Hello,

We supply rescue equipment to fire brigades and dive teams. We want to build our own tethered underwater vehicle, remotely operated, with a gripper and an imaging sonar. It will find and recover things where divers can't go. We expect to build 40 a year.

It works in the sea, down to 350 m, at -5 to 45 °C. It must hold its place head-on to a 2.5 knot current and rise by itself if the power fails. One charge should last an hour at a mean draw of 200 W. Our chargers serve 14.4 V packs, and crews must be able to change the pack on deck without stripping the vehicle.

The gripper has to take objects 60 mm thick and carry 3 kg, weighed in water, while the vehicle stays level. The pilot needs to look 40 degrees up and down, with at least 2,500 lumens of light. The stop button on our console must end all thrust within half a second.

Two people carry it to a small boat, so it should weigh no more than 22 kg and stay within 800 x 500 x 350 mm with everything fitted. It is lifted from the water by one hook; allow 750 N there.

We supply the sonar. It is 125 mm long, 122 wide and 62 high, runs on 12 to 32 V at 20 W, and talks Ethernet. Its base has four M5 threads, 60 mm apart across and 32 along, the front pair 80 mm behind its face. It needs a free view ahead. The console and the two-wire tether are ours too; the tether's plug must not carry any pull.

We are a small machine shop with two fitters. Our tooling money covers one small dedicated tool, no more. Without sonar and console, a vehicle should cost us about €9,000 to build.

Regards

## Design

## What depth, current and payload demand

Positions are in mm: x to the right, y to the rear, z up from the skids.

- **Pressure:** 350 m x 1,025 kg/m³ x 9.81 = 3.52 MPa.
- **Current:** the front is 0.41 x 0.286 m. With a drag coefficient of 1.2, 2.5 knots (1.29 m/s) gives 119 N, before the tether's drag.
- **Payload:** 3 kg is 29 N. Held 324 mm ahead of the middle, it pitches the vehicle with 9.5 N m.
- **Lift:** 750 N at one point, about four times the weight.

## Eight thrusters, toed in 30 degrees

| Choice | Alternative | Why it loses |
|---|---|---|
| Four vertical thrusters | Two, amidships | They cannot pitch the vehicle. Its own righting moment is at most 183 N x 27 mm (estimated) = 4.9 N m, against 9.5 |
| Level thrusters toed 30° | 45° | 123 N ahead instead of 151, which leaves 4 N for the tether |
| Two dry hulls | One longer hull | The 165 mm pack would push the rear cap to y = 329, 45 behind the frame, with all its leads |
| PP frame, 15 mm | Aluminium, 5 mm | Same mass in air, but about 0.3 m² of plate would weigh 2.5 kg in water, where PP floats, and need about 4 litres more foam |
| Flooded motors | Sealed motors | Eight turning seals at 3.5 MPa, each able to end a dive |

Each thruster should give about 45 N at 3,600 rpm, an estimate still to be tested. Ahead it needs up to 0.35 N m and astern 0.41, against 0.38 rated and 0.46 peak. Two of the four level thrusters run astern when the vehicle goes ahead, so for long spells I hold those to 42 N: (2 x 45 + 2 x 42) x cos 30° = about 151 N.

With the payload, the front left vertical thruster works hardest, at about 35 N.

## Keeping 3.5 MPa out

The electronics tube is 110 mm outside with a 4 mm wall. Even without help from its ends it buckles only at 2E/(1-ν²) x (4/106)³ = 8.3 MPa. A 3 mm wall would give 3.4 and depend on its ends for the rest. The battery tube has the same wall at 88 mm and is stiffer.

The rear cap is 13 mm thick. As a plain disc it sees 1.25 x 3.52 x (45.5/13)² = 54 MPa, and on average about 115 across the 9 mm lands between its ports. The acrylic dome, 46 mm in radius and 6 thick, carries 3.52 x 46/12 = 13.5 MPa.

Titanium hulls would resist the sea better, but the €9,000 aim rules them out. Hard-anodised aluminium it is.

## Floating level and hanging from one hook

The float lies on top and the battery low. It is 5.8 litres of rigid PVC foam at 0.31 g/cm³, which lifts 5.8 x 0.715 = 4.1 kg. Flooded rooms underneath take foam away at the rear and on the right, because sonar and gripper sit forward and left.

The loop pulls on a plate, two posts and two aluminium beams that end in the side plates. If the whole moment of 375 N x 115 mm fell on a beam's M8 hole, where 10 of its 18 mm remain, the stress would be 115 MPa. PP could not take that.

## Gripper, camera and lamps

A gearmotor turns an M6 x 1 screw, which pulls a 10 mm rod. The drive gives 620 N, 930 at peak. The sea pushes the rod in with 78.5 mm² x 3.52 = 276 N, so opening at depth is covered. The 20 mm stroke takes 3 s at 6.7 mm/s and opens the jaws 69 mm. The screw locks itself, so holding needs no current.

Two thrust bearings take the screw's load, and disc springs soften the stop at each end. The yoke's own shank runs in a 20 mm bush and takes the side loads, so the sealed rod only pushes and pulls.

The camera tilts about the dome's centre on a micro servo rated 0.06 N m. The 14 g camera needs under 0.01. The two lamps' LEDs give 1,500 lm each.

## One mould, and plain machines for the rest

| Pieces | Material | Process | What it asks of the shape |
|---|---|---|---|
| Side plates, decks | PP copolymer | Routed sheet | Flat plates; steel inserts for the decks' threads |
| Float | Rigid PVC foam | Routed, epoxy-painted | Pockets open downward |
| Beams, posts, cradles, straps, clamp | Aluminium 6061-T6 | Milled | Mostly one outline through a plate |
| Hull tubes, flanges, caps, lamp bodies | Aluminium 6061-T6 | Tube, turned | Round seal seats |
| Ducts | PC | Injection moulded | Draft, even walls, one slide for the foot |
| Thruster bases, nose cones, propellers | PA12 | Powder printed, painted | Bush seats reamed in line |
| Rotor bells, shafts, push rod | Stainless 316 | Turned | |
| Lead screw | Phosphor bronze | Turned | |
| Dome | Acrylic | Turned, polished | |
| Camera bracket and cradle | PA12 | Powder printed | |
| Bulkhead | Acetal | Routed | |
| Tray | Aluminium 5052-H32 | Laser-cut | Flat, with tabs |

The one tool goes to the duct: 320 a year, all alike. Propellers come in two hands, 160 of each, and would need two tools.

Motor kits, speed controllers, battery, computer, camera, servo, gearmotor, seals and cable fittings are bought.

## Leads, assembly and work on deck

All leads enter through the rear caps, with 18 ports above and seven below. Those of thrusters, lamps and tools run forward in two bundles, held by 15 clips that keep them out of the jets. The tether's grip hangs in a shackle on the right side plate.

Thrusters, lamps and gripper are built on the bench. The lower deck then takes the gripper and the battery hull, still open at the rear, and the side plates and upper decks close round them. The electronics hull is wired and closed beside the vehicle and strapped in, the battery slides into its hull, and the float goes on, by four screws reached through holes in the lower deck.

To change the pack, the crew takes out six screws, draws off the lower hull's rear cap, slides back a loose sleeve and pulls three plugs. For the electronics, float, straps and three lock screws come off, and tube and dome slide forward off the tray.

## Check against the brief

The model below still lacks the jaws' reserve supply and the larger battery; I release nothing for building until both are in, the cost is worked out and the buyer has answered on the sonar's shadow.

| Target | Verdict |
|---|---|
| 350 m | To be tested; the cable fittings are rated 400 m, the lowest of the bought parts |
| Hold 2.5 knots head-on | To be tested; about 151 N against 119 N plus tether |
| Rise without power | Missed with more than about 0.35 kg, weighed in water, in the jaws, which stay locked; empty, to be tested, with about 3.5 N spare in sea water. A small reserve supply must open the jaws when power fails under water, which gives up the catch; its energy, its place and its weight, which comes off the 3.5 N, have to be worked out |
| 1 hour at 200 W, 14.4 V | Missed by an ageing pack: at 80% of its first charge it holds 14.4 V x 15 Ah x 0.8 = 173 Wh, or 52 minutes. A new one holds 216 Wh, enough in mild water; near -5 °C, still to be tested, I expect a miss too, as the cold will use up the energy margin of 8%. The pack must get a fourth string of cells, 14.4 V x 20 Ah = 288 Wh, of which the hour takes 69%; whether an old pack still gives that in the cold is to be tested. A third ring of cells makes the hull 73 mm longer, and its rear end then blocks the left rear thruster's way in with the upper decks; the order of assembly, the leads between the hulls, the weight and the trim have to be worked out |
| Pack change on deck | One cap and three plugs, but not yet shown: the supply leads between the hulls have only about 150 mm between their fittings, and on them the cap must swing clear of the 66 mm pack. Their length has to be worked out and the change tried |
| 60 mm objects | Mouth met: 69 mm; the hold on so thick an object is to be tested |
| 3 kg, level | To be tested; 35 N of about 42 at the worst thruster, which runs astern to push up |
| Look 40° up and down | Met: 45°; looking down, the sonar hides the bottom of the picture |
| 2,500 lm | To be tested; the LEDs give 3,000 before losses in reflector and window |
| Stop within 0.5 s | To be tested; the watchdog is set to 0.25 s |
| 22 kg | To be weighed; the design figure is 16.5 kg, and my sum with paint, cables and this foam is 18.7 |
| 800 x 500 x 350 mm | Met: about 700 with jaws open and shackle straight back, 436 from a lamp's screw to the shackle's pin, 316 over the loop |
| 750 N at the hook | To be tested with a proof load; the beams see at most 115 MPa |
| Sonar's mounting and view | Mounting met, in its own threads; free view missed on the left, where the gripper stands about 100 mm ahead of the sonar's face. Question to the buyer: is this shadow acceptable? Level with the jaws, the sonar would block the camera's view 40° down |
| Sonar's supply and Ethernet | Met at 14.4 V: the 3 A fuse carries 20 W / 14.4 V = 1.4 A, and the network switch has a port for it. A nearly empty pack sinks to about 12 V, so the computer's low-battery limit must be set to keep the sonar above that |
| No pull on the tether plug | Met: shackle |
| -5 to 45 °C | Open: in 45 °C water the pack may lose only 5 K / 0.65 K/W = 7.7 W before the computer cuts thrust back at 50 °C. At 200 W, or 13.9 A, that allows the pack 0.04 ohm, and less when the draw swings. Its resistance has to be measured; if it is higher, the liner must lead off more heat. The cold end is to be tested |
| One dedicated tool | Met: the duct's mould, besides simple drilling jigs |
| €9,000 | Not costed, so parts and fitters' hours have to be priced before release; flat sheet parts, aluminium hulls, one mould and bought electronics serve it |

Trade-offs I accept:

- Broadside, the vehicle holds only about 1.8 knots, so the pilot turns the nose into the current.
- The battery cannot feed all eight thrusters at full thrust. The computer shares 65 A among them.
- In fresh water it loses about 4.6 N of lift, so two ballast blocks must come off.

design.py (build123d, millimetres) builds the pieces and their assembly, and ends with product, the parts list, where each made piece names the folder of its shop programs. Its other words: bodies: what moves as one, the first standing still; joins: how the copies of a body hold; joints: a tree, each at 0 in the pose drawn; loops: pins that close a linkage; couples: gears, screws, belts and cables; cables: drawn only; order: each copy with the way it comes from, and how far; show: about six seconds of the product at work; slack: loose by nature, but captive; yearly: how many are made in a year; spec: the ratings, loads, sizes and flows of such a product; drives: what moves each axis; tools: tool points with their payload; balances: it walks, flies, swims or balances. Part 1 of 4:

FILE: design.py
import functools
from math import acos, asin, atan2, ceil, cos, degrees, hypot, pi, radians, sin, tan

from build123d import *


# ---------------------------------------------------------------- frame
SHEET = 15  # side plates, decks and beams
INSIDE = 190  # from the middle to each side plate
HEIGHT = 286
EDGE_R = 2
LOWER_DECK_Z, UPPER_DECK_Z, BEAM_Z = 15, 179, 204.5  # undersides
LOWER_TOP, UPPER_TOP, BEAM_TOP = LOWER_DECK_Z + SHEET, UPPER_DECK_Z + SHEET, BEAM_Z + SHEET
LOWER_SCREWS_Y = (-190, 0, 194)
UPPER_SCREWS_Y = (-232, -185, -25, 25, 185, 232)
BEAM_SCREWS_Y = (-35, -16, 16, 35)
INSERT_D, INSERT_L, INSERT_PILOT = 8, 14, (7.2, 18)  # self-tapping M5 inserts carry every thread in the decks
# Outlines are lists of corners: two coordinates and the radius.
SIDE_OUTLINE = [(-278, 0, 52), (208, 0, 20), (284, 55, 35), (284, 228, 50), (243, HEIGHT, 30), (-202, HEIGHT, 20), (-272, 233, 50), (-272, 180, 100), (-263, 132, 120), (-278, 76, 80)]
SIDE_WINDOW = [(-234, 38, 55), (202, 36, 30), (250, 74, 35), (250, 174, 40), (-234, 174, 30)]
HAND_SLOTS, HAND_SLOT_Z, HAND_SLOT_H, HAND_SLOT_R = [(-188, -127), (-88, 87), (125, 189)], 243, 32, 13
REAR_SLOTS = [(237, 251, 38, 16), (263, 222, 11, 20)]  # middle, length and height
SLIT = 4.5
SLITS = [((-147, 206), (-66, 206)), ((66, 206), (147, 206)), ((-127, 21), (-46, 21)), ((59, 21), (140, 21)), ((267, 143), (267, 167)), ((267, 89), (267, 114))]
SPARE_D, SPARE_HOLES = 4, [*((y, 272) for y in (-187, -167, -75, -16, 0, 16, 75, 223)), (114, 185)]
LAMP_X, LAMP_Y, LAMP_Z = 170, -272, 59
LAMP_PIVOTS, LAMP_ARC_R, LAMP_ARC = [(-233, LAMP_Z), (-231, 213)], 17, 70  # the upper pair is for a second lamp
SHACKLE_AT, SHACKLE_PIN = (269, 202), 6
LOWER_OUTLINE = [(76, -203, 14), (88, -224, 14), (INSIDE, -224, 0), (INSIDE, 218, 0), (74, 218, 14), (58, 180, 20)]  # right half
LOWER_OPENINGS = [[(82, -179, 50), (178, -179, 12), (178, -52, 12), (82, -58, 50)], [(84, 55, 50), (178, 52, 12), (178, 170, 12), (84, 166, 50)]]
DECK_WINDOW, RELIEF_H = [(48, -60, 12), (48, 38, 12)], 10  # under the battery hull
DECK_RELIEF = [(50, -128, 8), (50, -88, 8), (20, -88, 8), (20, -60, 8), (58, -60, 8), (58, -34, 8), (168, -34, 8), (168, 38, 8), (20, 38, 8), (20, 66, 8), (66, 66, 8), (66, 166, 20)]  # in the underside; its air leaves by the window
DECK_INNER, DECK_FRONT, DECK_REAR = 70, -257, 254
UPPER_OUTLINE = [(DECK_INNER, -186, 6), (124, DECK_FRONT, 14), (INSIDE, DECK_FRONT, 0), (INSIDE, DECK_REAR, 0), (DECK_INNER, DECK_REAR, 12)]
JET_R = 45  # bays in the upper deck under the vertical thrusters
UPPER_WINDOWS = [[(94, -46, 8), (166, -46, 8), (166, 46, 8), (94, 46, 8)], [(104, 168, 6), (162, 168, 6), (162, 192, 6), (104, 192, 6)],
                 [(94, -192, 6), (162, -192, 6), (162, -168, 6), (94, -168, 6)]]  # under the float
BEAM_INNER, BEAM_W, BEAM_HEAD, BEAM_ROOT_R = 57, 18, (12, 84), 6  # a tee: its head takes the side plate's four screws
POST_X, POST_W, LIFT_TOP, LIFT_T, LIFT_L, LIFT_W, LIFT_R = 75, 15, 277, 10, 172, 44, 8
LIFT_BOSS = (96, 32, 1.5)  # the oval round the loop's feet
EDGE_BREAK = 0.3  # on cut edges that a hand meets
LOOP_BAR, LOOP_R, LOOP_TOP, LOOP_FOOT, LOOP_THREAD = 8, 17, 316, 257, 27
BALLAST_L, BALLAST_W, BALLAST_T, BALLAST_R = 42, 40, 10, 4
BALLAST_X, BALLAST_Y = (86, 157), (-201, 196)
BALLAST_HOLES = [(s * x, y) for s in (-1, 1) for x in BALLAST_X for y in BALLAST_Y]
BALLAST_AT = [(BALLAST_X[1], BALLAST_Y[0]), (-BALLAST_X[0], BALLAST_Y[0]), (BALLAST_X[1], BALLAST_Y[1])]
DRIVER_HOLE = 11  # in the lower deck, under each of the float's screws
# Nylon P-clips hold every outside lead to the decks, clear of the thrusters' jets: bore, width, band, hole, and the reach from the bore to the screw
CLIPS = {"Bundle clip": (20, 12, 1.4, 5.3, 18), "Lead clip": (7, 10, 1.2, 4.4, 11.5), "Small clip": (5, 10, 1.2, 4.4, 10.5)}
CLIP_PILOT, CLIP_GAP = 3.3, 0.2  # for 4.2 tapping screws
# Each clip of the right side: its kind, its bore's x and y, and the way along x in which its screw lies
TOP_CLIP, KNOT_CLIP, LAMP_CLIP, SONAR_CLIP = ("Bundle clip", 72, 180, 1), ("Bundle clip", 78, 48, 1), ("Small clip", 183, -43, -1), ("Small clip", 60, -95, 1)
# Each lead's place in a bundle, outward and upward, and its diameter: the thrusters', in their order, then the tool's and the lamp's.
LANES, TIE_W, TIE_T = [(3.3, -3.3, 6.5), (3.3, 3.3, 6.5), (-3.3, -3.3, 6.5), (-3.3, 3.3, 6.5), (-7.7, 0, 4.5), (7.7, 0, 4.5)], 4.8, 1.3
THRUSTER_CLIPS = [("Lead clip", x, y, way) for x, way in ((184, -1), (93, 1)) for y in (-53, 53)]  # the horizontal thrusters', then the vertical ones'

# ---------------------------------------------------------------- float
FLOAT_HALF, FLOAT_T, FLOAT_EDGE_R = 186, 90, 5
CROWN = [(-276, 0), (276, 0), (276, 48), (214, FLOAT_T, 50), (-168, FLOAT_T, 80), (-246, 55, 90)]  # seen from the side
SHOULDER_Z, SHOULDER_X, SHOULDER_R = 45, 152, 16  # the chamfer along each side
NOSE_NOTCH, TAIL_NOTCH = [(69, -190, 11), (123, -258, 22)], [(68, 180, 11), (68, 254, 12)]
BAY_R, BAY_LIP_R, FLOAT_CORNER_R = 52, 8, 10
FLOAT_WINDOW = (178, 50, 10.5)
ARCH_R, ARCH_FLARE = 61, 10
FLOAT_SCREWS = [(x, y) for x in (-82, 82) for y in (-45, 150)]
FLOAT_INSERT_D, FLOAT_INSERT_L = 10, 20
STRAP_POCKET, HEAD_POCKET, BEAM_GAP, POCKET_R = (146, 24, 23), (30, 3), 3, 6.5  # reliefs in the underside
TAIL_ROOM_FRONT, TAIL_ROOM = 169, [(172, 244, 52), (158, 234, 64), (146, 218, 76)]  # half width, rear and height of its three steps; it floods and vents through the notch
# A flooded room from the beams to the tail leaves only the foam that the vehicle needs, and leaves it where the weight is: forward over the sonar, and to the left over the gripper.
WAIST_HALF, WAIST_FRONT, WAIST_H = 78, -5, TAIL_ROOM[-1][2]  # it vents through the window and the notch
WAIST_ROOM = [(WAIST_HALF, 126, 20), (66, 138, 20), (66, 195, 13)]  # right half, past the rear inserts
WAIST_WING = [(-WAIST_HALF, WAIST_FRONT, 13), (146, WAIST_FRONT, 13), (146, 45, 13), (110, 45, 40), (WAIST_HALF, 80, 40)]  # on the right only

# ---------------------------------------------------------------- thruster: axis z, tail cone toward +z, foot toward +x
VERTICAL_Y, VERTICAL_Z = 107, 244
LEVEL_X, LEVEL_Y, LEVEL_TOE = 132, 214, 30
FOOT_X, FOOT_CIRCLE, FOOT_BOSS, FOOT_RECESS, INSERT_HOLE = 50, 19, 8.4, 13, (4, 6)
DUCT_R, DUCT_EXIT_R, THROAT_R, DUCT_INLET, DUCT_EXIT, LIP_RING_T, SKIN = 48.5, 45, 39, -27, 16, 4, 2.3
DUCT_PROFILE = [(THROAT_R + 0.4, DUCT_INLET), (DUCT_R, DUCT_INLET), (DUCT_R - 0.25, -12, 60), (DUCT_EXIT_R + 0.6, 5), (DUCT_EXIT_R + 0.1, 5.5), (DUCT_EXIT_R - 0.2, DUCT_EXIT, 1.4),
                (DUCT_EXIT_R - 3.4, DUCT_EXIT, 1.4), (THROAT_R + 1.6, 5, 12), (THROAT_R, 0)]
DUCT_HOLLOW = [(THROAT_R + 0.4 + SKIN, DUCT_INLET), (DUCT_R - SKIN, DUCT_INLET), (DUCT_R - 0.25 - SKIN, -12, 57), (THROAT_R + 4.9, 2.5, 0.8), (THROAT_R + 3.1, 2.5, 0.8)]  # keeps the walls even
GUARD_NOTCH_W, GUARD_NOTCH_R, GUARD_NOTCH_Z, GUARD_NOTCHES = 10, 47, -13.5, (90, 180, 270)  # behind the arm screws, for the clips of a guard
SHUT_OFF = 4  # lean of the faces on which the mould's halves meet
HUB_R, TAIL_START, TAIL_TIP, CONE_WALL = 20, 4, 40, 2.5
STRUT_T, STRUT_EDGE, STRUT_END = 2.8, 1.6, 14
BASE_FRONT, BASE_REAR, BASE_WEB = -36, -25, (-33, -29)
ARM_T, TAB_W, TAB_R, TAB_REAR, ARM_SCREW_Z, ARM_SCREW_R = 3.6, 7, 44, -18, -22.5, 46.3
STATOR_Z, STATOR_D, STATOR_BORE, STATOR_L, TEETH = -21, 28, 11, 14, 9
TUBE_D, TUBE_END = STATOR_BORE - 0.3, -5  # leaves a glue line at the printer's scatter
BUSH_D, BUSH_L, BUSH_FLANGE, SHAFT_D, SHAFT_FRONT = 7, 5, 11, 5, -44
BELL_D, BELL_BORE, BELL_MOUTH, BELL_BOSS_Z, MAGNET_T = 37, 35, -23, -3.9, 3
VENT_D, VENT_R, VENT_ANGLES, TIP_VENT = 7, 11, (35, 145, 215, 325), 1.5  # the air leaves bell and tail cone, and water washes the bushes
PROP_R, PROP_PITCH, PROP_CAP, PROP_SCREW_R, BLADES, BLADE_Z = 38, 80, 2, 10, 3, -8
BLADE_ROWS, BLADE_EDGE = [(16, 20, 3), (24, 27, 2.6), (31, 29, 2.1), (39, 22, 1.5)], 0.6  # radius, chord, thickness; and the thickness of the edges
NOSE_L, NOSE_SCREW_R, NOSE_SEAT, LEAD_HOLE, LEAD_R = 28, 13, 6, 7, 12
COLLAR_D, COLLAR_L, COLLAR_Z = 12, 6, -43.1
VERTICAL_X, LEVEL_Z = INSIDE - FOOT_X, UPPER_DECK_Z - FOOT_X

# ---------------------------------------------------------------- hulls: tube, its mouth, seal seat, lip, screw circle, flange bore, face seal, length, front end, axis height, the lock screws' angles and length
MAIN = dict(tube=110, mouth=104.5, seat=103, lip=120, circle=111, bore=80, seal=88, length=325, front=-182, z=202, locks=(90, 210, 330), lock=8)
MAIN_REAR = {**MAIN, "bore": 84, "seal": 96}
POWER = dict(tube=88, mouth=82.5, seat=81, lip=94, circle=86, bore=67, seal=74, length=215, front=-106, z=81, locks=(0, 180), lock=6)
TUBE_WALL, SEAT_L, LIP_T, SPIGOT_L, LOCK_AT = 4, 27, 8, 24, 4.5
FRONT_HOLLOW, NUT_RECESS, PACK_LEAD_IN = (92, -10), (91, 0.5), 1.5  # the flanges' counterbores (across, floor) and the battery's lead-in
PRY_ANGLES, PRY_W, PRY_H = (60, 240), 10, 2  # notches under each lip, in which a screwdriver levers the flange out
MOUTH_L = 7  # the mouths are wider than the O-rings, which pass the lock screws' holes uncut
SEAL_AT, SEAL_CORD, SEAL_GROOVE, SEAL_DEPTH = (11.5, 18), 3, 4, 2.4
FACE_CORD, FACE_GROOVE, FACE_DEPTH = 2, 2.7, 1.55
MAIN_CAP_T, POWER_CAP_T, BLANK_CAP_T = 13, 10, 9
DOME_R, DOME_WALL, DOME_RISE, DOME_FLANGE_D, DOME_FLANGE_T, RING_T = 46, 6, 6, 103, 5, 9
PORT_RINGS = [(37, 12, 15), (19, 6, 30)]  # radius, number and first angle of the M10 ports, which leave room for a 14 mm socket
PORT_HOLE, PORT_L, PORT_NUT = 10.2, 19, (13, 4.5)  # each fitting is held by its own nut inside
POWER_PORT_R = 21
PACK_D, CELLS_L, PACK_HEAD = 66, 146, 19  # two 21700 cells end to end with their links and insulators, and behind them the protection board and the sockets
PACK_L = CELLS_L + PACK_HEAD
PAD_D, PAD_T, PAD_SQUEEZED, PAD_BORE = 62, 5, 3.5, 50
# The pack's heat crosses 0.5 of air into an aluminium liner, whose two rings are bonded into the tube: about 0.65 K/W.
LINER_BORE, LINER_WALL, LINER_RING, LINER_PLAY, LINER_GLUE = 67, 1.5, 8, 0.6, 0.15
SLEEVE_D, SLEEVE_WALL = 66.4, 1.6  # keeps the room for the battery's plugs and their slack
CLAMP_T, CLAMP_GAP, STRAP_T, EAR_T, EAR_W, STRAP_SCREW = 12, 0.5, 3.8, 6, 14.5, 10.2  # the straps' screws take 0.4 N m
MAIN_CLAMPS_Y, POWER_CLAMPS_Y = (-166, 102), (-74, 52)
SHOULDER_DROP, LUG_SCREW = 43, (58, -36)  # below the hull's axis
LUG_X, LUG_T, LUG_SCREWS_X, LUG_TAP = (52, 92), 14, (77, 86), 11.5
CRADLE_SCREW_X = 34

# ---------------------------------------------------------------- inside the electronics hull
ROD_R, ROD_L, BULKHEAD_D, BULKHEAD_T, BULKHEADS_Y = 45.5, 282, 101, 6, (-152, 66)
BULKHEAD_WINDOW = [(-27, 17, 4), (27, 17, 4), (24, 33, 8), (0, 44, 20), (-24, 33, 8)]
TRAY_W, TRAY_T, TAB_X, TRAY_TAB_W, TRAY_TAB_L = 98, 3, 36, 14, 5
TRAY_FRONT, TRAY_REAR = BULKHEADS_Y[0] + BULKHEAD_T, BULKHEADS_Y[1]
SLOT_X, SLOTS_Y, TRAY_SLOT = 36, (-45, 2, 42), (6, 28)
# The tray's heat goes through a rail and a gap pad on each side into the tube: about 0.45 K/W.
RAIL_X, RAIL_H, RAIL_LEAN, RAIL_Y, RAIL_SCREW_X, RAIL_SCREWS_Y, RAIL_THREAD = 41.5, 12, 1.8, (-98, 62), 44.6, (-88, -18, 52), 6
GAP_PAD_T, COMPUTER_PAD = 2.6, (30, 30, 7)
STANDOFF_H, STANDOFF_THREAD = 6, 5
COMPUTER_Y, COMPUTER_SIZE, COMPUTER_HOLES = -103, (56, 85), [(x, y) for x in (-24.5, 24.5) for y in (-39, 19)]
BOARD_Y, BOARD_SIZE, BOARD_T, BOARD_HOLES = 19, (64, 92), 1.6, [(x, y) for x in (-28, 28) for y in (-42, 42)]
ESC_SIZE, ESC_AT = (17, 30, 7), [(x, y) for x in (-24, 24) for y in (-64, -32, 0, 32)]
MODULE_SIZE, MODULE_X, MODULE_Y, FUSE_BLOCK_SIZE, FUSE_BLOCK_Y = (20, 44, 12), 23, -123, (20, 36, 14), -84
PROBE_SIZE, PROBE_PLUG, PROBE_R, PACK_PROBE_R = (5, 14, 3), 5, 46, 28
COMPASS_SIZE, COMPASS_Z, COMPASS_HOLES, COMPASS_PLUG = (9, 27, 4), 43.5, (-11, 11), 5  # at the top of the front bulkhead, as far as can be from the heavy currents
# The power board hangs face down under the tray on nylon pillars. Plus and minus lie on each other as planes, so that their fields cancel.
POWER_BOARD_Y, POWER_BOARD_SIZE, POWER_BOARD_T, POWER_BOARD_HOLES = -9, (44, 110), 2, [(x, y) for x in (-10.5, 10.5) for y in (-49, 21)]
PILLAR_H, POWER_PAD, POWER_PAD_Y = 12, (24, 36, 13), -22
INLET, OUTLET_X, OUTLETS_Y, OUTLET_PITCH, BLOCK_OUTLET_Y, SENSOR_PLUG = (49, 14), 18.5, (-49, -38, -27, -16), 6, -51, (16.5, 9)  # the inlet's y and pitch
INLET_HOLE, OUTLET_HOLE, TERMINAL_HOLE, TERMINAL_PITCH = 4.4, 2.15, 1.85, 4.4  # the plated holes for the leads and for the terminals' pins
FUSE_Y, FUSE_STUDS, FUSE_BLADE, FUSE_BODY, TERMINAL, FUSE_WASHER = 22.5, 30, (12, 41, 0.8), (12, 16, 8), (10, 10, 6), (5.3, 10, 0.5)  # MIDI fuse, ISO 8820-5 SF30
# Plugs: width, height and length of the body, the same of the nose, and the place of its keyway. No plug enters another's socket.
PLUGS = {"Left thruster": (36, 14, 20, 33, 11, 8, -9), "Right thruster": (36, 14, 20, 33, 11, 8, 9), "Power": (21, 11, 16, 18, 8, 8, 4), "Tool": (24, 9, 18, 21, 6.5, 7, 5), "Signal": (16, 7, 16, 13.6, 4.6, 6, 3),
         "Small": (10, 7, 12, 7.6, 4.6, 6, 1.5), "Gauge": (8, 6, 12, 5.6, 3.6, 6, -1), "USB": (16, 8, 20, 12, 4.5, 10, 0), "Network": (13, 11, 16, 11.7, 8, 12, 0)}  # the last two are USB-A and RJ45
KEYWAY, SOCKET_L, SOCKET_FLANGE, SOCKET_R, PROBE_HOLE = 1.2, 12, 2, 1.4, (-14, 17, 8)
# Every lead from the rear cap plugs into the panel at the tray's end. With the tube off, the plugs stand free between panel and flange, 12 or more apart.
PANEL = {"Left thruster": (-25, -14), "Right thruster": (25, -14), "Power": (0, -39), "Tool": (-14, 31), "Signal": (18, 31)}
# Plugs on the routing board: the speed controllers, lamps and gripper along its sides, most of the rest at its ends.
PLUG_X, PLUGS_Y = 27.5, (-31, -21, -11, -1, 9, 19)
BOARD_PLUGS = {"battery": (12, 39), "depth": (-6, 40), "leak": (-17, 40), "battery leak": (-PLUG_X, 30), "computer": (-7.25, -40), "network": (14, -40), "power sensor": (-10, 13)}
SERVO_X, SERVO_WALL, SERVO_EARS, SERVO_CASE, SERVO_AXIS = 1, 7.5, (-8.6, 19.2), (22.8, 12.2), 6.1
CAMERA_HOLES, CAMERA_BOARD, CAMERA_Y, CRADLE_Y = 28, 32, -18, (-15.5, -13)
CRADLE_ARMS, BRACKET_CHEEK, BRACKET_T, BRACKET_H, BRACKET_SCREWS = (-25, 15), -18.5, 3, 19, [(-9, z) for z in (-11.5, 11.5)]
DOME_Y = MAIN["front"] - LIP_T - DOME_RISE
BRACKET_FOOT = BULKHEADS_Y[0] - DOME_Y

# ---------------------------------------------------------------- lamp: axis z, the bezel's face at z = 0
LAMP_D, LAMP_BODY_D, LAMP_L, BEZEL_T, LAMP_FLANGE_Z, APERTURE, LAMP_CIRCLE = 38, 30, 64, 5, -14, 20, 32
BEZEL_NOTCH = (5.5, 2.5)  # round each screw's head
GLASS_D, GLASS_T, LAMP_SEAL, LED_BORE, LED_Z, LAMP_WEB_Z = 26, 4, 21.5, 19, -17, -22
LAMP_THREAD, LAMP_THREAD_L, LAMP_CAP_T, LAMP_PLUG_L, LAMP_WIRE_R = 18, 10, 5, 8, 7.2  # M18 x 1, inside the rear seal's closed groove
MOUNT_D, MOUNT_RING, MOUNT_FOOT, MOUNT_FOOT_T, MOUNT_FOOT_W = 39, (-60, -48), -16, 4.7, 14

# ---------------------------------------------------------------- gripper: axis z forward, y up, the links' pivots at z = 0
GRIP_X, GRIP_Y, GRIP_Z, GRIP_D, GRIP_BORE, GRIP_MOUTH, GRIP_SEAT = -102, -279, 57, 36, 30, 31.4, 30.5
# Both jaws hinge on the yoke, and a link holds back each one's ear. They open 69 mm, and press with 130 N at the tips.
PIVOT_X, HINGE_Z, JAW_EAR, STROKE, PIN_D, HINGE_D, PIN_PLAY = 11, 15, (25, 8), 20, 4, 5, 0.05
JAW_T, FINGER_T, LINK_T, LINK_W, JAW_LAP = 14, 4.8, 6, 8.4, 0.15
JAW_BITE = [(3, 75), (10, 52)]  # the toothed edge
JAW_OUTLINE = [(-6, 9, 6), (17, 9, 3), (21.5, 3.5, 4), (29.5, 3.5, 4.5), (29.5, 14, 6), (26, 20, 6), (30.5, 44, 50), (21, 71, 45), (-4.5, 89, 1.5), (-6, 85, 1.5), (*JAW_BITE[0], 8), (*JAW_BITE[1], 12), (2, 21, 1.6), (-6, 21, 6)]
JAW_WINDOW = [(8, 24, 3), (21, 24, 4), (25, 44, 40), (14, 70, 2.1), (15, 52, 30)]
JAW_TEETH, TOOTH_PITCH, TOOTH_R, TOOTH_DEPTH = 4, 4, 1.7, 1
KNUCKLE_CUT, EAR_CUT, FINGER_CUT = ((10.5, 9), (3, 23.5)), ((30, 16), (16, 9)), ((1, 75), (9, 83))  # the floors of the lap and of the slots, which lie to their left
HEAD_D, HEAD_FRONT, HEAD_FLAT, FORK_FLOOR, GRIP_FRONT, GRIP_REAR = 40, 6, 12, -7, -30, -210
YOKE_W, YOKE_H, YOKE_BASE = 13, 2 * HEAD_FLAT, (-6, 1)
# The yoke's own shank runs in a bush over the whole stroke and takes the jaws' side loads; the rod inside it only pushes and pulls.
SHANK_D, SHANK_END, YOKE_BUSH, STEM_D, STEM_PLAY, DRAIN_D = 12, -45, (14, 20), 7, 0.1, 3
SPRING_PIN, SHOULDER_L = 2.5, 20
GRIP_SPIGOT_L, GRIP_SEALS, GRIP_SEAL_DEPTH, GRIP_CAP_T, GRIP_CAP_HOLLOW = 19, (10, 14.7), 1.6, 8, (14, -4)
GUIDE_D, GUIDE_L, ROD_SEAL_Z, GLAND_L, ROD_CORD, NUT_ROOM, SKIRT_D = 13, 5, -54, 2.5, 1.8, (15, -57), 24  # the nut room ends the opening stroke
PUSH_D, NUT_D, NUT_Z, NUT_DEPTH, LEAD_D, LEAD_THREAD = 10, 14, (-80, -77), 31, 6, (-82, -52.5)  # the screw stays in full thread until the yoke lands on the fork's floor
THRUST_BORE, THRUST_D, THRUST_T, BEARING_Z, STACK_BORE = 10, 18, 5.5, -82, 18.3  # two stainless thrust bearings SF10-18M, greased, one each side of the screw's collar
# Behind each bearing lie four stainless disc springs DIN 2093 A18, 5.6 long when free. At either end of the stroke the screw gives about 0.4 mm, and the rotor runs out under the gearbox's peak torque.
DISC_BORE, DISC_T, DISCS, STACK_L = 9.2, 1, 4, 5.25
LEAD_COLLAR_D, LEAD_COLLAR_T, LEAD_NECK_D, TONGUE, LEAD_FLOAT = 15, 3, 8, (3, 5), 1.5  # the screw's tongue slides in the coupling's slot
SKIRT_END = BEARING_Z - 2 * (STACK_L + THRUST_T) - LEAD_COLLAR_T
COUPLING_D, COUPLING_L, COUPLING_SET, MOTOR_SHAFT_HOLE = 11, 13, 4, 4.05
COUPLING_Z = SKIRT_END - LEAD_FLOAT - COUPLING_L
CUP_D, CUP_FRONT, CUP_SCREW_Z, MOTOR_Z, MOTOR_D, MOTOR_L, MOTOR_HOLES = 29.6, -72, -78, COUPLING_Z - 4, 25, 52, 17
HOLDER_Y, HOLDER_T, HOLDER_D, HOLDER_FOOT, HOLDER_SCREW_X, HOLDER_PITCH, HOLDER_EAR = -141, 32, 44, (46, 9), 37, 20, (22, 34, 28)

# ---------------------------------------------------------------- sonar: the middle of its face's lower edge at the origin
SONAR_W, SONAR_L, SONAR_H = 122, 125, 62
SONAR_Y, SONAR_Z, SONAR_FACE_H, SONAR_BAND, PROJECTOR_R = -270, 56, 33, (46, 60), 36
SONAR_SCREWS = [(x, y) for x in (-30, 30) for y in (80, 112)]
SONAR_PLUG = (22, SONAR_L + 10, 18)  # the end of the angled plug at its back
SPACER_SIZE, SPACER_WINDOW, SPACER_Y = (80, 50), (42, 30), 96

# ---------------------------------------------------------------- threads and screws
PITCH = {2: 0.4, 2.5: 0.45, 3: 0.5, 4: 0.7, 5: 0.8, 6: 1, 8: 1.25, 10: 1.5}
TAP_DRILL = {2: 1.6, 2.5: 2.05, 3: 2.5, 4: 3.3, 5: 4.2, 6: 5, 8: 6.8, 10: 8.5}
CLEAR = {2: 2.4, 2.5: 2.9, 3: 3.4, 4: 4.5, 5: 5.5, 6: 6.6, 8: 9}
SUNK = {3: 6.72, 4: 8.96, 5: 11.2, 8: 17.92}  # ISO 10642 heads
KEY = {2: 1.5, 2.5: 2, 3: 2.5, 4: 3, 5: 4, 8: 6}
WASHER = (5.3, 15, 1)  # ISO 7093 M5
X, Y, Z = Vector(1, 0, 0), Vector(0, 1, 0), Vector(0, 0, 1)
LOW = (Align.CENTER, Align.CENTER, Align.MIN)
HIGH = (Align.CENTER, Align.CENTER, Align.MAX)


def facing(origin, z, x=None):
    """A place at origin whose z points along z."""
    return Location(Plane(origin=origin, x_dir=x, z_dir=z))


def polar(r, angle, z=0):
    return Vector(r * cos(radians(angle)), r * sin(radians(angle)), z)


def radial(r, angles, z):
    """Places on a cylinder, facing outward."""
    return [facing(polar(r, a, z), polar(1, a), Z) for a in angles]


def outline(corners, plane=Plane.XY):
    """A face through corners (u, v, radius)."""
    points, runs = [Vector(c[0], c[1]) for c in corners], []
    for k, corner in enumerate(corners):
        here, r = points[k], corner[2] if len(corner) > 2 else 0
        a, b = (points[k - 1] - here).normalized(), (points[(k + 1) % len(points)] - here).normalized()
        half = radians(a.get_angle(b)) / 2
        runs.append([here + a * (r / tan(half)), here + (a + b).normalized() * (r / sin(half) - r), here + b * (r / tan(half))] if r else [here])
    edges = [Edge.make_three_point_arc(*run) for run in runs if len(run) == 3]
    edges += [Edge.make_line(runs[k - 1][-1], run[0]) for k, run in enumerate(runs) if (runs[k - 1][-1] - run[0]).length > 1e-6]
    face = Face(Wire.combine(edges)[0])
    return plane.location * (face if face.normal_at().Z > 0 else -face)


def notch(start, width, angle):
    """A round-ended notch that runs outward from the radius start."""
    return Rot(0, 0, angle) * outline([(start, -width / 2, width / 2), (start + 2 * width, -width / 2), (start + 2 * width, width / 2), (start, width / 2, width / 2)])


def both_sides(half):
    return [*half, *((-c[0], *c[1:]) for c in reversed(half))]


def turned(profile, mode=Mode.ADD):
    """Revolves corners (radius, z) about z."""
    revolve(outline(profile, Plane.XZ), Axis.Z, mode=mode)


def drill_hole(d, depth):
    """A blind hole with the drill's point, as a solid to subtract."""
    return Solid.revolve(outline([(0, 0), (d / 2, 0), (d / 2, -depth), (0, -depth - d / 2 / tan(radians(59)))], Plane.XZ), 360, Axis.Z)


def drilled_depth(d, thread):
    return thread + 2 * PITCH[d]


def tap(places, d, depth):
    """Blind tapped holes, which go down from each place."""
    with Locations(*places):
        Cylinder(d / 2, depth, align=HIGH, mode=Mode.SUBTRACT)
        add(drill_hole(TAP_DRILL[d], drilled_depth(d, depth)), mode=Mode.SUBTRACT)


def bore(places, d, depth):
    with Locations(*places):
        Cylinder(d / 2, depth, align=HIGH, mode=Mode.SUBTRACT)


def countersink(places, d, depth, sunk=0):
    bore(places, CLEAR[d], depth)
    with Locations(*places):
        Cone(0, SUNK[d] / 2, SUNK[d] / 2, align=HIGH, mode=Mode.SUBTRACT)
        if sunk:
            Cone(SUNK[d] / 2, SUNK[d] / 2 + sunk, sunk, align=LOW, mode=Mode.SUBTRACT)


def block(x, y, z, mode=Mode.ADD):
    """A box between the given limits."""
    with Locations((sum(x) / 2, sum(y) / 2, sum(z) / 2)):
        Box(abs(x[1] - x[0]), abs(y[1] - y[0]), abs(z[1] - z[0]), mode=mode)


def drilled(places, d, depth):
    with Locations(*places):
        add(drill_hole(d, depth), mode=Mode.SUBTRACT)


def at_height(points, z):
    return [Pos(x, y, z) for x, y in points]


# ================================================================ frame
FOOT_HOLES = [polar(FOOT_CIRCLE / 2, a) for a in (0, 90, 180, 270)]
SIDE_SCREWS = [(y, z + SHEET / 2) for ys, z in ((LOWER_SCREWS_Y, LOWER_DECK_Z), (UPPER_SCREWS_Y, UPPER_DECK_Z), (BEAM_SCREWS_Y, BEAM_Z)) for y in ys]
SIDE_FOOT_HOLES = [(y + p.X, VERTICAL_Z + p.Y) for y in (-VERTICAL_Y, VERTICAL_Y) for p in FOOT_HOLES]
SIDE_HOLES = {CLEAR[5]: SIDE_SCREWS, CLEAR[3]: SIDE_FOOT_HOLES, SPARE_D: SPARE_HOLES, CLEAR[4]: LAMP_PIVOTS, SHACKLE_PIN + 1: [SHACKLE_AT]}


def make_side_plate():
    """Lies flat: x along the vehicle, y up."""
    with BuildPart() as plate:
        with BuildSketch():
            add(outline(SIDE_OUTLINE))
            add(outline(SIDE_WINDOW), mode=Mode.SUBTRACT)
            for start, end in HAND_SLOTS:
                with Locations(((start + end) / 2, HAND_SLOT_Z)):
                    RectangleRounded(end - start, HAND_SLOT_H, HAND_SLOT_R, mode=Mode.SUBTRACT)
        extrude(amount=SHEET)
        fillet(plate.edges().group_by(Axis.Z)[0] + plate.edges().group_by(Axis.Z)[-1], EDGE_R)
        with BuildSketch():
            for y, z, length, height in REAR_SLOTS:
                with Locations((y, z)):
                    RectangleRounded(length, height, 5)
            for start, end in SLITS:
                SlotCenterPoint((Vector(start) + Vector(end)) / 2, end, SLIT)
            for pivot in LAMP_PIVOTS:
                SlotArc(Edge.make_three_point_arc(*(Vector(pivot) + polar(LAMP_ARC_R, 180 + k * LAMP_ARC / 2) for k in (-1, 0, 1))), SLIT)
        extrude(amount=SHEET, mode=Mode.SUBTRACT)
        for d, points in SIDE_HOLES.items():
            bore(at_height(points, SHEET), d, SHEET)
    return plate.part


def edge_holes(ys, sides=(1,)):
    return [facing((s * INSIDE, y, SHEET / 2), X * s) for s in sides for y in ys]


CRADLE_SCREWS = [(s * CRADLE_SCREW_X, y) for y in POWER_CLAMPS_Y for s in (-1, 1)]
HOLDER_SCREWS = [(GRIP_X + HOLDER_SCREW_X, HOLDER_Y + s * HOLDER_PITCH / 2) for s in (-1, 1)]
SONAR_DECK_SCREWS = [(x, SONAR_Y + y) for x, y in SONAR_SCREWS]
LOWER_CLEAR_HOLES = CRADLE_SCREWS + HOLDER_SCREWS + SONAR_DECK_SCREWS
LOWER_CLIPS, UPPER_CLIPS = [*((s, clip) for s in (-1, 1) for clip in (KNOT_CLIP, LAMP_CLIP)), (1, SONAR_CLIP)], [(s, clip) for s in (-1, 1) for clip in (TOP_CLIP, *THRUSTER_CLIPS)]


def clip_hole(side, clip):
    kind, x, y, way = clip
    return side * (x + way * CLIPS[kind][4]), y


LOWER_CLIP_HOLES, DECK_CLIP_HOLES = [clip_hole(*c) for c in LOWER_CLIPS], [clip_hole(*c) for c in UPPER_CLIPS if c[0] > 0]


def make_lower_deck():
    with BuildPart() as deck:
        with BuildSketch():
            add(outline(both_sides(LOWER_OUTLINE)))
            for opening in LOWER_OPENINGS:
                for s in (-1, 1):
                    add(outline([(s * x, y, r) for x, y, r in opening]), mode=Mode.SUBTRACT)
            add(outline(both_sides(DECK_WINDOW)), mode=Mode.SUBTRACT)
        extrude(amount=SHEET)
        extrude(outline(both_sides(DECK_RELIEF)), RELIEF_H, mode=Mode.SUBTRACT)
        bore(at_height(LOWER_CLEAR_HOLES, SHEET), CLEAR[5], SHEET)
        bore(at_height(FLOAT_SCREWS, SHEET), DRIVER_HOLE, SHEET)
        bore(at_height(BALLAST_HOLES, SHEET), INSERT_PILOT[0], SHEET)
        bore(at_height(LOWER_CLIP_HOLES, SHEET), CLIP_PILOT, SHEET)
        drilled(edge_holes(LOWER_SCREWS_Y, (-1, 1)), *INSERT_PILOT)
    return deck.part


def level_thruster(sx, sy):
    return facing((sx * LEVEL_X, sy * LEVEL_Y, LEVEL_Z), (-sx * sin(radians(LEVEL_TOE)), sy * cos(radians(LEVEL_TOE)), 0), Z)


FOOT_SEATS = [facing((FOOT_X, p.X, p.Y), X) for p in FOOT_HOLES]
DECK_FOOT_HOLES = [tuple((level_thruster(1, sy) * seat).position)[:2] for sy in (-1, 1) for seat in FOOT_SEATS]
LUGS_Y = [y - copy * (CLAMP_T + LUG_T) / 2 for y, copy in zip(MAIN_CLAMPS_Y, (-1, 1))]
DECK_LUG_HOLES = [(x, y) for y in LUGS_Y for x in LUG_SCREWS_X]
DECK_FLOAT_HOLES = [p for p in FLOAT_SCREWS if p[0] > 0]


def make_upper_deck():
    """The right half; turned over, it is the left."""
    with BuildPart() as deck:
        with BuildSketch():
            add(outline(UPPER_OUTLINE))
            with Locations(*[(INSIDE, y) for y in (-VERTICAL_Y, VERTICAL_Y)]):
                SlotCenterToCenter(2 * FOOT_X, 2 * JET_R, mode=Mode.SUBTRACT)
            add([outline(window) for window in UPPER_WINDOWS], mode=Mode.SUBTRACT)
        extrude(amount=SHEET)
        bore(at_height(DECK_FOOT_HOLES, SHEET), CLEAR[3], SHEET)
        bore(at_height(DECK_FLOAT_HOLES, SHEET), CLEAR[5], SHEET)
        bore(at_height(DECK_LUG_HOLES, SHEET), CLEAR[4], SHEET)
        bore(at_height(DECK_CLIP_HOLES, SHEET), CLIP_PILOT, SHEET)
        drilled(edge_holes(UPPER_SCREWS_Y), *INSERT_PILOT)
    return deck.part


def make_beam():
    neck, wide = INSIDE - BEAM_HEAD[0], BEAM_HEAD[1] / 2
    half = [(BEAM_INNER, BEAM_W / 2, 2), (neck, BEAM_W / 2, BEAM_ROOT_R), (neck, wide, 2), (INSIDE, wide, 0)]
    with BuildPart() as beam:
        extrude(outline([*half, *((x, -y, r) for x, y, r in reversed(half))]), SHEET)
        bore([Pos(POST_X, 0, SHEET)], 8, SHEET)  # tapped M8
        bore(edge_holes(BEAM_SCREWS_Y), 5, BEAM_HEAD[0] + BEAM_ROOT_R)  # tapped M5
    return beam.part


POST_L = LIFT_TOP - LIFT_T - BEAM_TOP


def make_post():
    """Its heel, inward of the screw, takes the beam's bending moment into the lifting plate."""
    with BuildPart() as post:
        extrude(outline([(BEAM_INNER, -POST_W / 2, 2), (POST_X + POST_W / 2, -POST_W / 2, 7), (POST_X + POST_W / 2, POST_W / 2, 7), (BEAM_INNER, POST_W / 2, 2)]), POST_L)
        bore([Pos(POST_X, 0, POST_L)], CLEAR[8], POST_L)
    return post.part


LOOP_HOLES = [Pos(s * LOOP_R, 0, LIFT_BOSS[2]) for s in (-1, 1)]


def make_lifting_plate():
    with BuildPart() as plate:
        with BuildSketch():
            RectangleRounded(LIFT_L, LIFT_W, LIFT_R)
        extrude(amount=-LIFT_T)
        with BuildSketch():
            SlotOverall(*LIFT_BOSS[:2])
        extrude(amount=LIFT_BOSS[2])
        chamfer([e for face in plate.faces().filter_by(Plane.XY) for e in face.outer_wire().edges()], EDGE_BREAK)
        countersink([Pos(s * POST_X, 0) for s in (-1, 1)], 8, LIFT_T)
        bore(LOOP_HOLES, CLEAR[8], LIFT_T + LIFT_BOSS[2])
    return plate.part


LOOP_LEG = LOOP_TOP - LOOP_BAR / 2 - LOOP_R - LOOP_FOOT


def make_lifting_loop():
    with BuildPart() as loop:
        with BuildLine(Plane.XZ):
            Line((-LOOP_R, 0), (-LOOP_R, LOOP_LEG))
            ThreePointArc((-LOOP_R, LOOP_LEG), (0, LOOP_LEG + LOOP_R), (LOOP_R, LOOP_LEG))
            Line((LOOP_R, LOOP_LEG), (LOOP_R, 0))
        with BuildSketch():
            with Locations((-LOOP_R, 0)):
                Circle(LOOP_BAR / 2)
        sweep()
    return loop.part


def make_ballast():
    """The face with the countersink is up."""
    with BuildPart() as weight:
        with BuildSketch():
            RectangleRounded(BALLAST_L, BALLAST_W, BALLAST_R)
        extrude(amount=-BALLAST_T)
        fillet(weight.edges().group_by(Axis.Z)[-1], EDGE_R)
        countersink([Pos()], 5, BALLAST_T)
    return weight.part


def make_sonar_spacer():
    with BuildPart() as spacer:
        with BuildSketch():
            with Locations((0, SPACER_Y)):
                RectangleRounded(*SPACER_SIZE, 8)
                RectangleRounded(*SPACER_WINDOW, 8, mode=Mode.SUBTRACT)
        extrude(amount=LOWER_TOP - SONAR_Z)
        bore(at_height(SONAR_SCREWS, 0), CLEAR[5], SONAR_Z - LOWER_TOP)
    return spacer.part


# ================================================================ float
def float_plan():
    """The float seen from above, with its thruster bays and the window for the loop."""
    bays = [c for y in (-VERTICAL_Y, VERTICAL_Y) for c in ((FLOAT_HALF, y - BAY_R, BAY_LIP_R), (VERTICAL_X - BAY_R, y - BAY_R, BAY_R), (VERTICAL_X - BAY_R, y + BAY_R, BAY_R), (FLOAT_HALF, y + BAY_R, BAY_LIP_R))]
    half = [*NOSE_NOTCH, (FLOAT_HALF, NOSE_NOTCH[1][1], FLOAT_CORNER_R), *bays, (FLOAT_HALF, TAIL_NOTCH[1][1], FLOAT_CORNER_R), *reversed(TAIL_NOTCH)]
    with BuildSketch() as plan:
        add(outline(both_sides(half)))
        RectangleRounded(*FLOAT_WINDOW, mode=Mode.SUBTRACT)
    return plan.sketch


def float_crown():
    """The sloping nose and tail and the chamfered shoulders, blended into each other."""
    slope = (FLOAT_T - SHOULDER_Z) / (FLOAT_HALF - SHOULDER_X)
    with BuildPart() as crown:
        extrude(outline(CROWN, Plane.YZ), 2 * FLOAT_HALF, both=True)
        extrude(outline(both_sides([(FLOAT_HALF + SHOULDER_Z / slope, 0), (SHOULDER_X - FLOAT_T / slope, 2 * FLOAT_T)]), Plane.XZ), 400, both=True, mode=Mode.INTERSECT)
        fillet([e for e in crown.edges() if abs(e.center().X) > SHOULDER_X - 1 and e.center().Z > 1 and e.bounding_box().size.Y > 1], SHOULDER_R)
    return crown.part


def float_body():
    """The float before its underside is hollowed."""
    with BuildPart() as foam:
        extrude(float_plan(), FLOAT_T + 1)
        add(float_crown(), mode=Mode.INTERSECT)
        walls = [f for f in foam.faces() if f.bounding_box().min.Z < 0.01 and f.bounding_box().size.Z > 1]
        rim = [e for f in walls for e in f.edges() if e.bounding_box().min.Z > 1]
        fillet(rim, FLOAT_EDGE_R)
    return foam.part


ARCH_Z = MAIN["z"] - UPPER_TOP
HEAD_POCKETS = [*((s * LEVEL_X, -LEVEL_Y) for s in (-1, 1)), *((s * sum(LUG_SCREWS_X) / 2, y) for s in (-1, 1) for y in LUGS_Y)]


def float_arch():
    """The section of the tunnel over the hull."""
    with BuildSketch(Plane.XZ) as arch:
        with Locations((0, ARCH_Z)):
            Circle(ARCH_R)
        with Locations((0, -ARCH_R)):
            Rectangle(4 * ARCH_R, 2 * ARCH_R)
        fillet([v for v in arch.vertices() if abs(v.Y) < 0.01 and abs(v.X) < ARCH_R + 1], ARCH_FLARE)
    return arch.sketch


def float_pockets():
    """The outline and depth of each room in the underside: for the tail, the waist, the beams, the front strap and the screws' heads."""
    stem, neck, wide, out = BEAM_W / 2 + BEAM_GAP, INSIDE - BEAM_HEAD[0] - 2 * BEAM_GAP, BEAM_HEAD[1] / 2 + BEAM_GAP, FLOAT_HALF + 2 * POCKET_R
    tail = {f"tail, step {k + 1}": ([outline(both_sides([(x, y, 2 * POCKET_R) for y in (TAIL_ROOM_FRONT, rear)]))], height) for k, (x, rear, height) in enumerate(TAIL_ROOM)}
    beams = outline(both_sides([(neck, -stem, POCKET_R), (neck, -wide, POCKET_R), (out, -wide, POCKET_R), (out, wide, POCKET_R), (neck, wide, POCKET_R), (neck, stem, POCKET_R)]))
    waist = outline([*both_sides(WAIST_ROOM), *WAIST_WING])
    strap = outline(both_sides([(STRAP_POCKET[0] / 2, MAIN_CLAMPS_Y[0] + s * STRAP_POCKET[1] / 2, POCKET_R) for s in (-1, 1)]))
    heads = [Pos(x, y) * Face(Wire.make_circle(HEAD_POCKET[0] / 2)) for x, y in HEAD_POCKETS]
    return {**tail, "waist": ([waist], WAIST_H), "beams": ([beams], BEAM_TOP + BEAM_GAP - UPPER_TOP), "strap": ([strap], STRAP_POCKET[2]), "screw heads": (heads, HEAD_POCKET[1])}


FLOAT_INSERTS, FLOAT_INSERT_HOLE = [facing((x, y, 0), -Z) for x, y in FLOAT_SCREWS], FLOAT_INSERT_D + 0.2


def make_float():
    """The underside lies on z = 0."""
    with BuildPart() as foam:
        add(float_body())
        extrude(float_arch(), 400, both=True, mode=Mode.SUBTRACT)
        for faces, depth in float_pockets().values():
            extrude(faces, depth, mode=Mode.SUBTRACT)
        bore(FLOAT_INSERTS, FLOAT_INSERT_HOLE, FLOAT_INSERT_L)
    return foam.part


# ================================================================ thruster
QUARTERS, STRUTS = (0, 90, 180, 270), (45, 135, 225, 315)
NOSE_SCREWS = [polar(NOSE_SCREW_R, a) for a in (90, 270)]
PROP_SCREWS = [polar(PROP_SCREW_R, a) for a in (90, 270)]
ROTOR_VENTS = [polar(VENT_R, a) for a in VENT_ANGLES]
PILOT = 2.3  # for 2.9 tapping screws


def ogive(r, start, end, tip):
    """A cone with a curved flank and a small flat tip, as a face to revolve."""
    with BuildSketch(Plane.XZ) as cone:
        with BuildLine():
            TangentArc((r, start), (tip, end), tangent=(-0.25, 1))
            Polyline((tip, end), (0, end), (0, start), (r, start))
        make_face()
    return cone.sketch


def wedge(half, x, z, draft):
    """A key along x, 2 x half wide at the first z, whose sides open toward the second by the draft angle."""
    grow = abs(z[1] - z[0]) * tan(radians(draft))
    return Solid.extrude(outline(both_sides([(half, z[0]), (half + grow, z[1])]), Plane.YZ.offset(x[0])), X * (x[1] - x[0]))


def screw_recess():
    """The flat on the duct's outside under an arm screw, open toward the inlet."""
    with BuildPart() as recess:
        add(wedge(4.2, (ARM_SCREW_R - 1, DUCT_R + 1), (DUCT_INLET, ARM_SCREW_Z + 7), -SHUT_OFF))
        extrude(outline([(ARM_SCREW_R - 0.05, DUCT_INLET), (DUCT_R + 1, DUCT_INLET), (DUCT_R + 0.1, ARM_SCREW_Z + 7), (ARM_SCREW_R + 0.08, ARM_SCREW_Z + 7)], Plane.XZ), 5, both=True, mode=Mode.INTERSECT)
    return recess.part

def guard_notch():
    """A flat in the duct's outside, which runs out toward the outlet."""
    with BuildPart() as flat:
        add(wedge(GUARD_NOTCH_W / 2, (GUARD_NOTCH_R - 1, DUCT_R + 1), (GUARD_NOTCH_Z, 0), 2))
        extrude(outline([(GUARD_NOTCH_R, GUARD_NOTCH_Z), (DUCT_R + 1, GUARD_NOTCH_Z), (DUCT_R + 1, 0), (GUARD_NOTCH_R - 0.25, 0)], Plane.XZ), GUARD_NOTCH_W, both=True, mode=Mode.INTERSECT)
    return flat.part


def duct_moulding():
    """The duct as it leaves the mould: ring, four struts and tail cone in one."""
    with BuildPart() as pad:  # under each arm screw
        add(wedge(TAB_W / 2 + 2.4, (0, FOOT_X), (DUCT_INLET, TAIL_START), 1))
        extrude(outline([(TAB_R + 0.2, DUCT_INLET), (FOOT_X, DUCT_INLET), (FOOT_X, TAIL_START), (TAB_R - 0.2, TAIL_START)], Plane.XZ), 10, both=True, mode=Mode.INTERSECT)
    with BuildPart() as hollow:
        turned(DUCT_HOLLOW)
        with PolarLocations(0, 4):
            add(pad.part, mode=Mode.SUBTRACT)
        extrude(outline(both_sides([(2, -FOOT_RECESS - 1.6), (FOOT_RECESS + 1.6, -2), (FOOT_RECESS + 1.8, TAIL_START)]), Plane.YZ), FOOT_X, mode=Mode.SUBTRACT)
    with BuildPart() as struts:
        with PolarLocations(0, 4, start_angle=STRUTS[0]):
            add(wedge(STRUT_T / 2, (HUB_R - 3, DUCT_EXIT_R - 2), (-1, STRUT_END), -degrees(atan2((STRUT_T - STRUT_EDGE) / 2, STRUT_END))))
        turned([(0, TAIL_START), (HUB_R, TAIL_START), (THROAT_R, 0), (THROAT_R + 2, 0), (DUCT_EXIT_R - 1.5, 6), (DUCT_EXIT_R - 1.5, STRUT_END), (0, STRUT_END)], Mode.INTERSECT)
    with BuildPart() as duct:
        turned(DUCT_PROFILE)
        add(hollow.part, mode=Mode.SUBTRACT)
        with BuildSketch(Plane.YZ.offset(THROAT_R + 3)):
            RegularPolygon(FOOT_RECESS, 4)
        extrude(amount=FOOT_X - THROAT_R, taper=-1.5, mode=Mode.SUBTRACT)
        with Locations(*FOOT_SEATS):
            Cone(FOOT_BOSS / 2 + 0.15, FOOT_BOSS / 2, FOOT_X - THROAT_R - 2.9, align=HIGH)
        turned([(0, TAIL_START), (HUB_R, TAIL_START), (HUB_R - 1.5, DUCT_EXIT), (0, DUCT_EXIT)])
        revolve(ogive(HUB_R - 1.5, DUCT_EXIT, TAIL_TIP, 1.4), Axis.Z)
        add(struts.part)
        turned([(0, TAIL_START), (HUB_R - CONE_WALL, TAIL_START), (HUB_R - CONE_WALL - 1.9, DUCT_EXIT + 4, 25), (8, TAIL_TIP - 8.5, 15), (0, TAIL_TIP - 3)], Mode.SUBTRACT)
        with PolarLocations(0, 4):
            add([wedge(TAB_W / 2 + 0.35, (THROAT_R - 2, TAB_R - 1), (DUCT_INLET, TAB_REAR), -1), screw_recess()], mode=Mode.SUBTRACT)
        with Locations(*[Rot(0, 0, a) for a in GUARD_NOTCHES]):
            add(guard_notch(), mode=Mode.SUBTRACT)
        bore(FOOT_SEATS, *INSERT_HOLE)  # for heat-set inserts M3
    return duct.part


ARM_SCREWS, ARM_HOLE = radial(ARM_SCREW_R, QUARTERS, ARM_SCREW_Z), 3.2


def make_duct():
    with BuildPart() as duct:
        add(duct_moulding())
        bore([p * Pos(0, 0, 0.5) for p in ARM_SCREWS], ARM_HOLE, 4)
        bore([Pos(0, 0, TAIL_TIP)], TIP_VENT, 5)
    return duct.part


def make_thruster_base():
    """Bearing tube, four arms and the duct's inlet lip."""
    lip = DUCT_INLET - LIP_RING_T
    with BuildPart() as arm:
        for r, front, rear in ((HUB_R - 1, BASE_FRONT + 0.5, BASE_REAR - 0.3), (THROAT_R + 1.5, lip + 2, TAB_REAR - 0.3)):
            with BuildSketch(Plane.YZ.offset(r)):
                with Locations((0, (front + rear) / 2)):
                    SlotOverall(rear - front, ARM_T, rotation=90)
        loft()
        block((THROAT_R + 0.3, TAB_R), (-TAB_W / 2, TAB_W / 2), (DUCT_INLET - 1, TAB_REAR - 0.2))
        with Locations(*radial(TAB_R, [0], ARM_SCREW_Z)):
            Cylinder(3, 10, align=HIGH)
            Cylinder(PILOT / 2, 8, align=HIGH, mode=Mode.SUBTRACT)
    with BuildPart() as base:
        turned([(0, BASE_FRONT), (TUBE_D / 2 + 1, BASE_FRONT), (TUBE_D / 2 + 1, BASE_WEB[0]), (HUB_R - CONE_WALL, BASE_WEB[0]), (HUB_R - CONE_WALL, BASE_FRONT), (HUB_R, BASE_FRONT),
                (HUB_R, BASE_REAR), (HUB_R - CONE_WALL, BASE_REAR), (HUB_R - CONE_WALL, BASE_WEB[1]), (TUBE_D / 2 + 1, BASE_WEB[1]), (TUBE_D / 2 + 1, STATOR_Z), (TUBE_D / 2, STATOR_Z), (TUBE_D / 2, TUBE_END), (0, TUBE_END)])
        with PolarLocations(0, 4):
            add(arm.part)
        turned([(THROAT_R + 0.5, DUCT_INLET), (THROAT_R + 1.5, lip, 4), (DUCT_R, lip, 3.2), (DUCT_R, DUCT_INLET)])
        with Locations(*[p + Z * BASE_FRONT for p in NOSE_SCREWS]):
            Cylinder(3.2, BASE_REAR - BASE_FRONT, align=LOW)
            Cylinder(PILOT / 2, BASE_REAR - BASE_FRONT, align=LOW, mode=Mode.SUBTRACT)
        bore([Pos(0, 0, TUBE_END)], BUSH_D, TUBE_END - BASE_FRONT)
        bore([Pos(-LEAD_R, 0, BASE_REAR)], LEAD_HOLE, BASE_REAR - BASE_FRONT)
    return base.part


def round_nose(r, length):
    """A flank that blends into a spherical tip below z = 0, as a face to revolve."""
    tip = 0.72 * r
    flank = ((length - tip) ** 2 + r ** 2 - tip ** 2) / (2 * (r - tip))
    centre, tip_centre = Vector(r - flank, 0), Vector(0, tip - length)
    blend = tip_centre + (tip_centre - centre).normalized() * tip
    with BuildSketch(Plane.XZ) as nose:
        with BuildLine():
            TangentArc((r, 0), blend, tangent=(0, -1))
            TangentArc((0, -length), blend, tangent=(1, 0))
            Polyline((0, -length), (0, 0), (r, 0))
        make_face()
    return nose.sketch


def make_nose_cone():
    """The open face lies on z = 0, the nose points to -z."""
    with BuildPart() as cone:
        revolve(round_nose(HUB_R, NOSE_L), Axis.Z)
        with BuildPart(mode=Mode.SUBTRACT):
            revolve(round_nose(HUB_R - CONE_WALL, NOSE_L - CONE_WALL), Axis.Z)
            bore([Pos(p) for p in NOSE_SCREWS], 9.6, NOSE_L)  # bosses
        bore([Pos(p) for p in NOSE_SCREWS], 3.2, NOSE_L)
        bore([Pos(p - Z * NOSE_SEAT) for p in NOSE_SCREWS], 6.2, NOSE_L)
        bore([facing((-24.5, 0, -20), (-0.64, 0, -0.77), Y)], LEAD_HOLE + 1, 18)
    return cone.part


def foil(chord, thickness):
    """A biconvex section with fine, rounded edges, which works alike ahead and astern."""
    end, edge = (chord - BLADE_EDGE) / 2, BLADE_EDGE / 2
    arcs = [((s * end, s * edge), (0, s * thickness / 2), (-s * end, s * edge)) for s in (1, -1)]
    tips = [((-s * end, s * edge), (-s * chord / 2, 0), (-s * end, -s * edge)) for s in (1, -1)]
    return Face(Wire([Edge.make_three_point_arc(*points) for pair in zip(arcs, tips) for points in pair]))


def make_propeller(hand=1):
    with BuildPart() as blade:
        for r, chord, thickness in BLADE_ROWS:
            with BuildSketch(Plane.YZ.offset(r)):
                with Locations((0, BLADE_Z)):
                    add(foil(chord, thickness), rotation=hand * degrees(atan2(PROP_PITCH, 2 * pi * r)))
        loft()
        Cylinder(PROP_R, 60, mode=Mode.INTERSECT)
    with BuildPart() as propeller:
        turned([(0, BELL_MOUTH), (HUB_R, BELL_MOUTH), (HUB_R, PROP_CAP, 1), (0, PROP_CAP)])
        with PolarLocations(0, BLADES):
            add(blade.part)
        bore([Pos()], BELL_D + 0.4, -BELL_MOUTH)
        bore([Pos(p + Z * PROP_CAP) for p in PROP_SCREWS], CLEAR[3], PROP_CAP)
        bore([Pos(p + Z * PROP_CAP) for p in ROTOR_VENTS], VENT_D, PROP_CAP)
    return propeller.part


def make_rotor_bell():
    with BuildPart() as bell:
        turned([(SHAFT_D / 2, -0.3), (SHAFT_D / 2 + 0.3, 0), (BELL_D / 2 - 0.5, 0), (BELL_D / 2, -0.5), (BELL_D / 2, BELL_MOUTH), (BELL_BORE / 2 + 0.3, BELL_MOUTH), (BELL_BORE / 2, BELL_MOUTH + 0.3), (BELL_BORE / 2, BELL_BOSS_Z), (SHAFT_D / 2, BELL_BOSS_Z)])
        bore([Pos(p) for p in PROP_SCREWS], 3, -BELL_BOSS_Z)  # tapped M3
        bore([Pos(p) for p in ROTOR_VENTS], VENT_D, -BELL_BOSS_Z)
    return bell.part


def make_thruster_shaft():
    """Runs 0.04 under size in the bushes; its seat in the bell is 0.03 tight, and knurled."""
    run, tight = SHAFT_D / 2 - 0.02, SHAFT_D / 2 + 0.015
    with BuildPart() as shaft:
        turned([(0, 0), (tight - 0.3, 0), (tight, -0.3), (tight, BELL_BOSS_Z + 0.1), (run, BELL_BOSS_Z), (run, SHAFT_FRONT + 0.4), (run - 0.4, SHAFT_FRONT), (0, SHAFT_FRONT)])
    return shaft.part


COLLAR_SCREW = radial(COLLAR_D / 2, [0], COLLAR_L / 2)


def make_collar():
    with BuildPart() as collar:
        Cylinder(COLLAR_D / 2, COLLAR_L, align=LOW)
        chamfer(collar.edges().filter_by(GeomType.CIRCLE), 0.3)
        Hole(SHAFT_D / 2)
        bore(COLLAR_SCREW, 3, COLLAR_D / 2)  # tapped M3
    return collar.part


def make_stator():
    with BuildPart() as stator:
        with BuildSketch():
            Circle(STATOR_D / 2)
            Circle(STATOR_D / 2 - 1.2, mode=Mode.SUBTRACT)
            with PolarLocations(STATOR_D / 2, TEETH, start_angle=180 / TEETH):
                Rectangle(4, 1.6, mode=Mode.SUBTRACT)
            Circle(STATOR_BORE / 2 + 2)
            with PolarLocations(10, TEETH):
                Rectangle(6.2, 4.6)  # tooth and winding
            Circle(STATOR_BORE / 2, mode=Mode.SUBTRACT)
        extrude(amount=STATOR_L)
    return stator.part


def make_magnet_ring():
    """Twelve magnets in their steel flux ring, sealed all round in epoxy."""
    with BuildPart() as ring:
        Cylinder(BELL_BORE / 2 - 0.03, STATOR_L, align=LOW)
        Hole(BELL_BORE / 2 - MAGNET_T)
    return ring.part


def make_bush():
    """The flange stands on z = 0."""
    with BuildPart() as bush:
        turned([(SHAFT_D / 2, 1), (BUSH_FLANGE / 2, 1), (BUSH_FLANGE / 2, 0), (BUSH_D / 2, 0), (BUSH_D / 2, 1 - BUSH_L), (SHAFT_D / 2, 1 - BUSH_L)])
    return bush.part


# ================================================================ hulls
SIXTHS = (30, 90, 150, 210, 270, 330)
MAIN_PORTS = [tuple(polar(r, first + 360 / n * k))[:2] for r, n, first in PORT_RINGS for k in range(n)]
POWER_PORTS = [*(tuple(polar(POWER_PORT_R, a - 30))[:2] for a in SIXTHS), (0, 0)]
ROD_HOLES = [polar(ROD_R, a) for a in STRUTS]
ROD_SEATS = [facing(p - Z * SPIGOT_L, -Z) for p in ROD_HOLES]
ROD_THREAD = 6.5


def cap_holes(hull, z):
    return [Pos(polar(hull["circle"] / 2, a, z)) for a in SIXTHS]


def tube_locks(hull):
    return [p for z in (LOCK_AT, hull["length"] - LOCK_AT) for p in radial(hull["tube"] / 2, hull["locks"], z)]
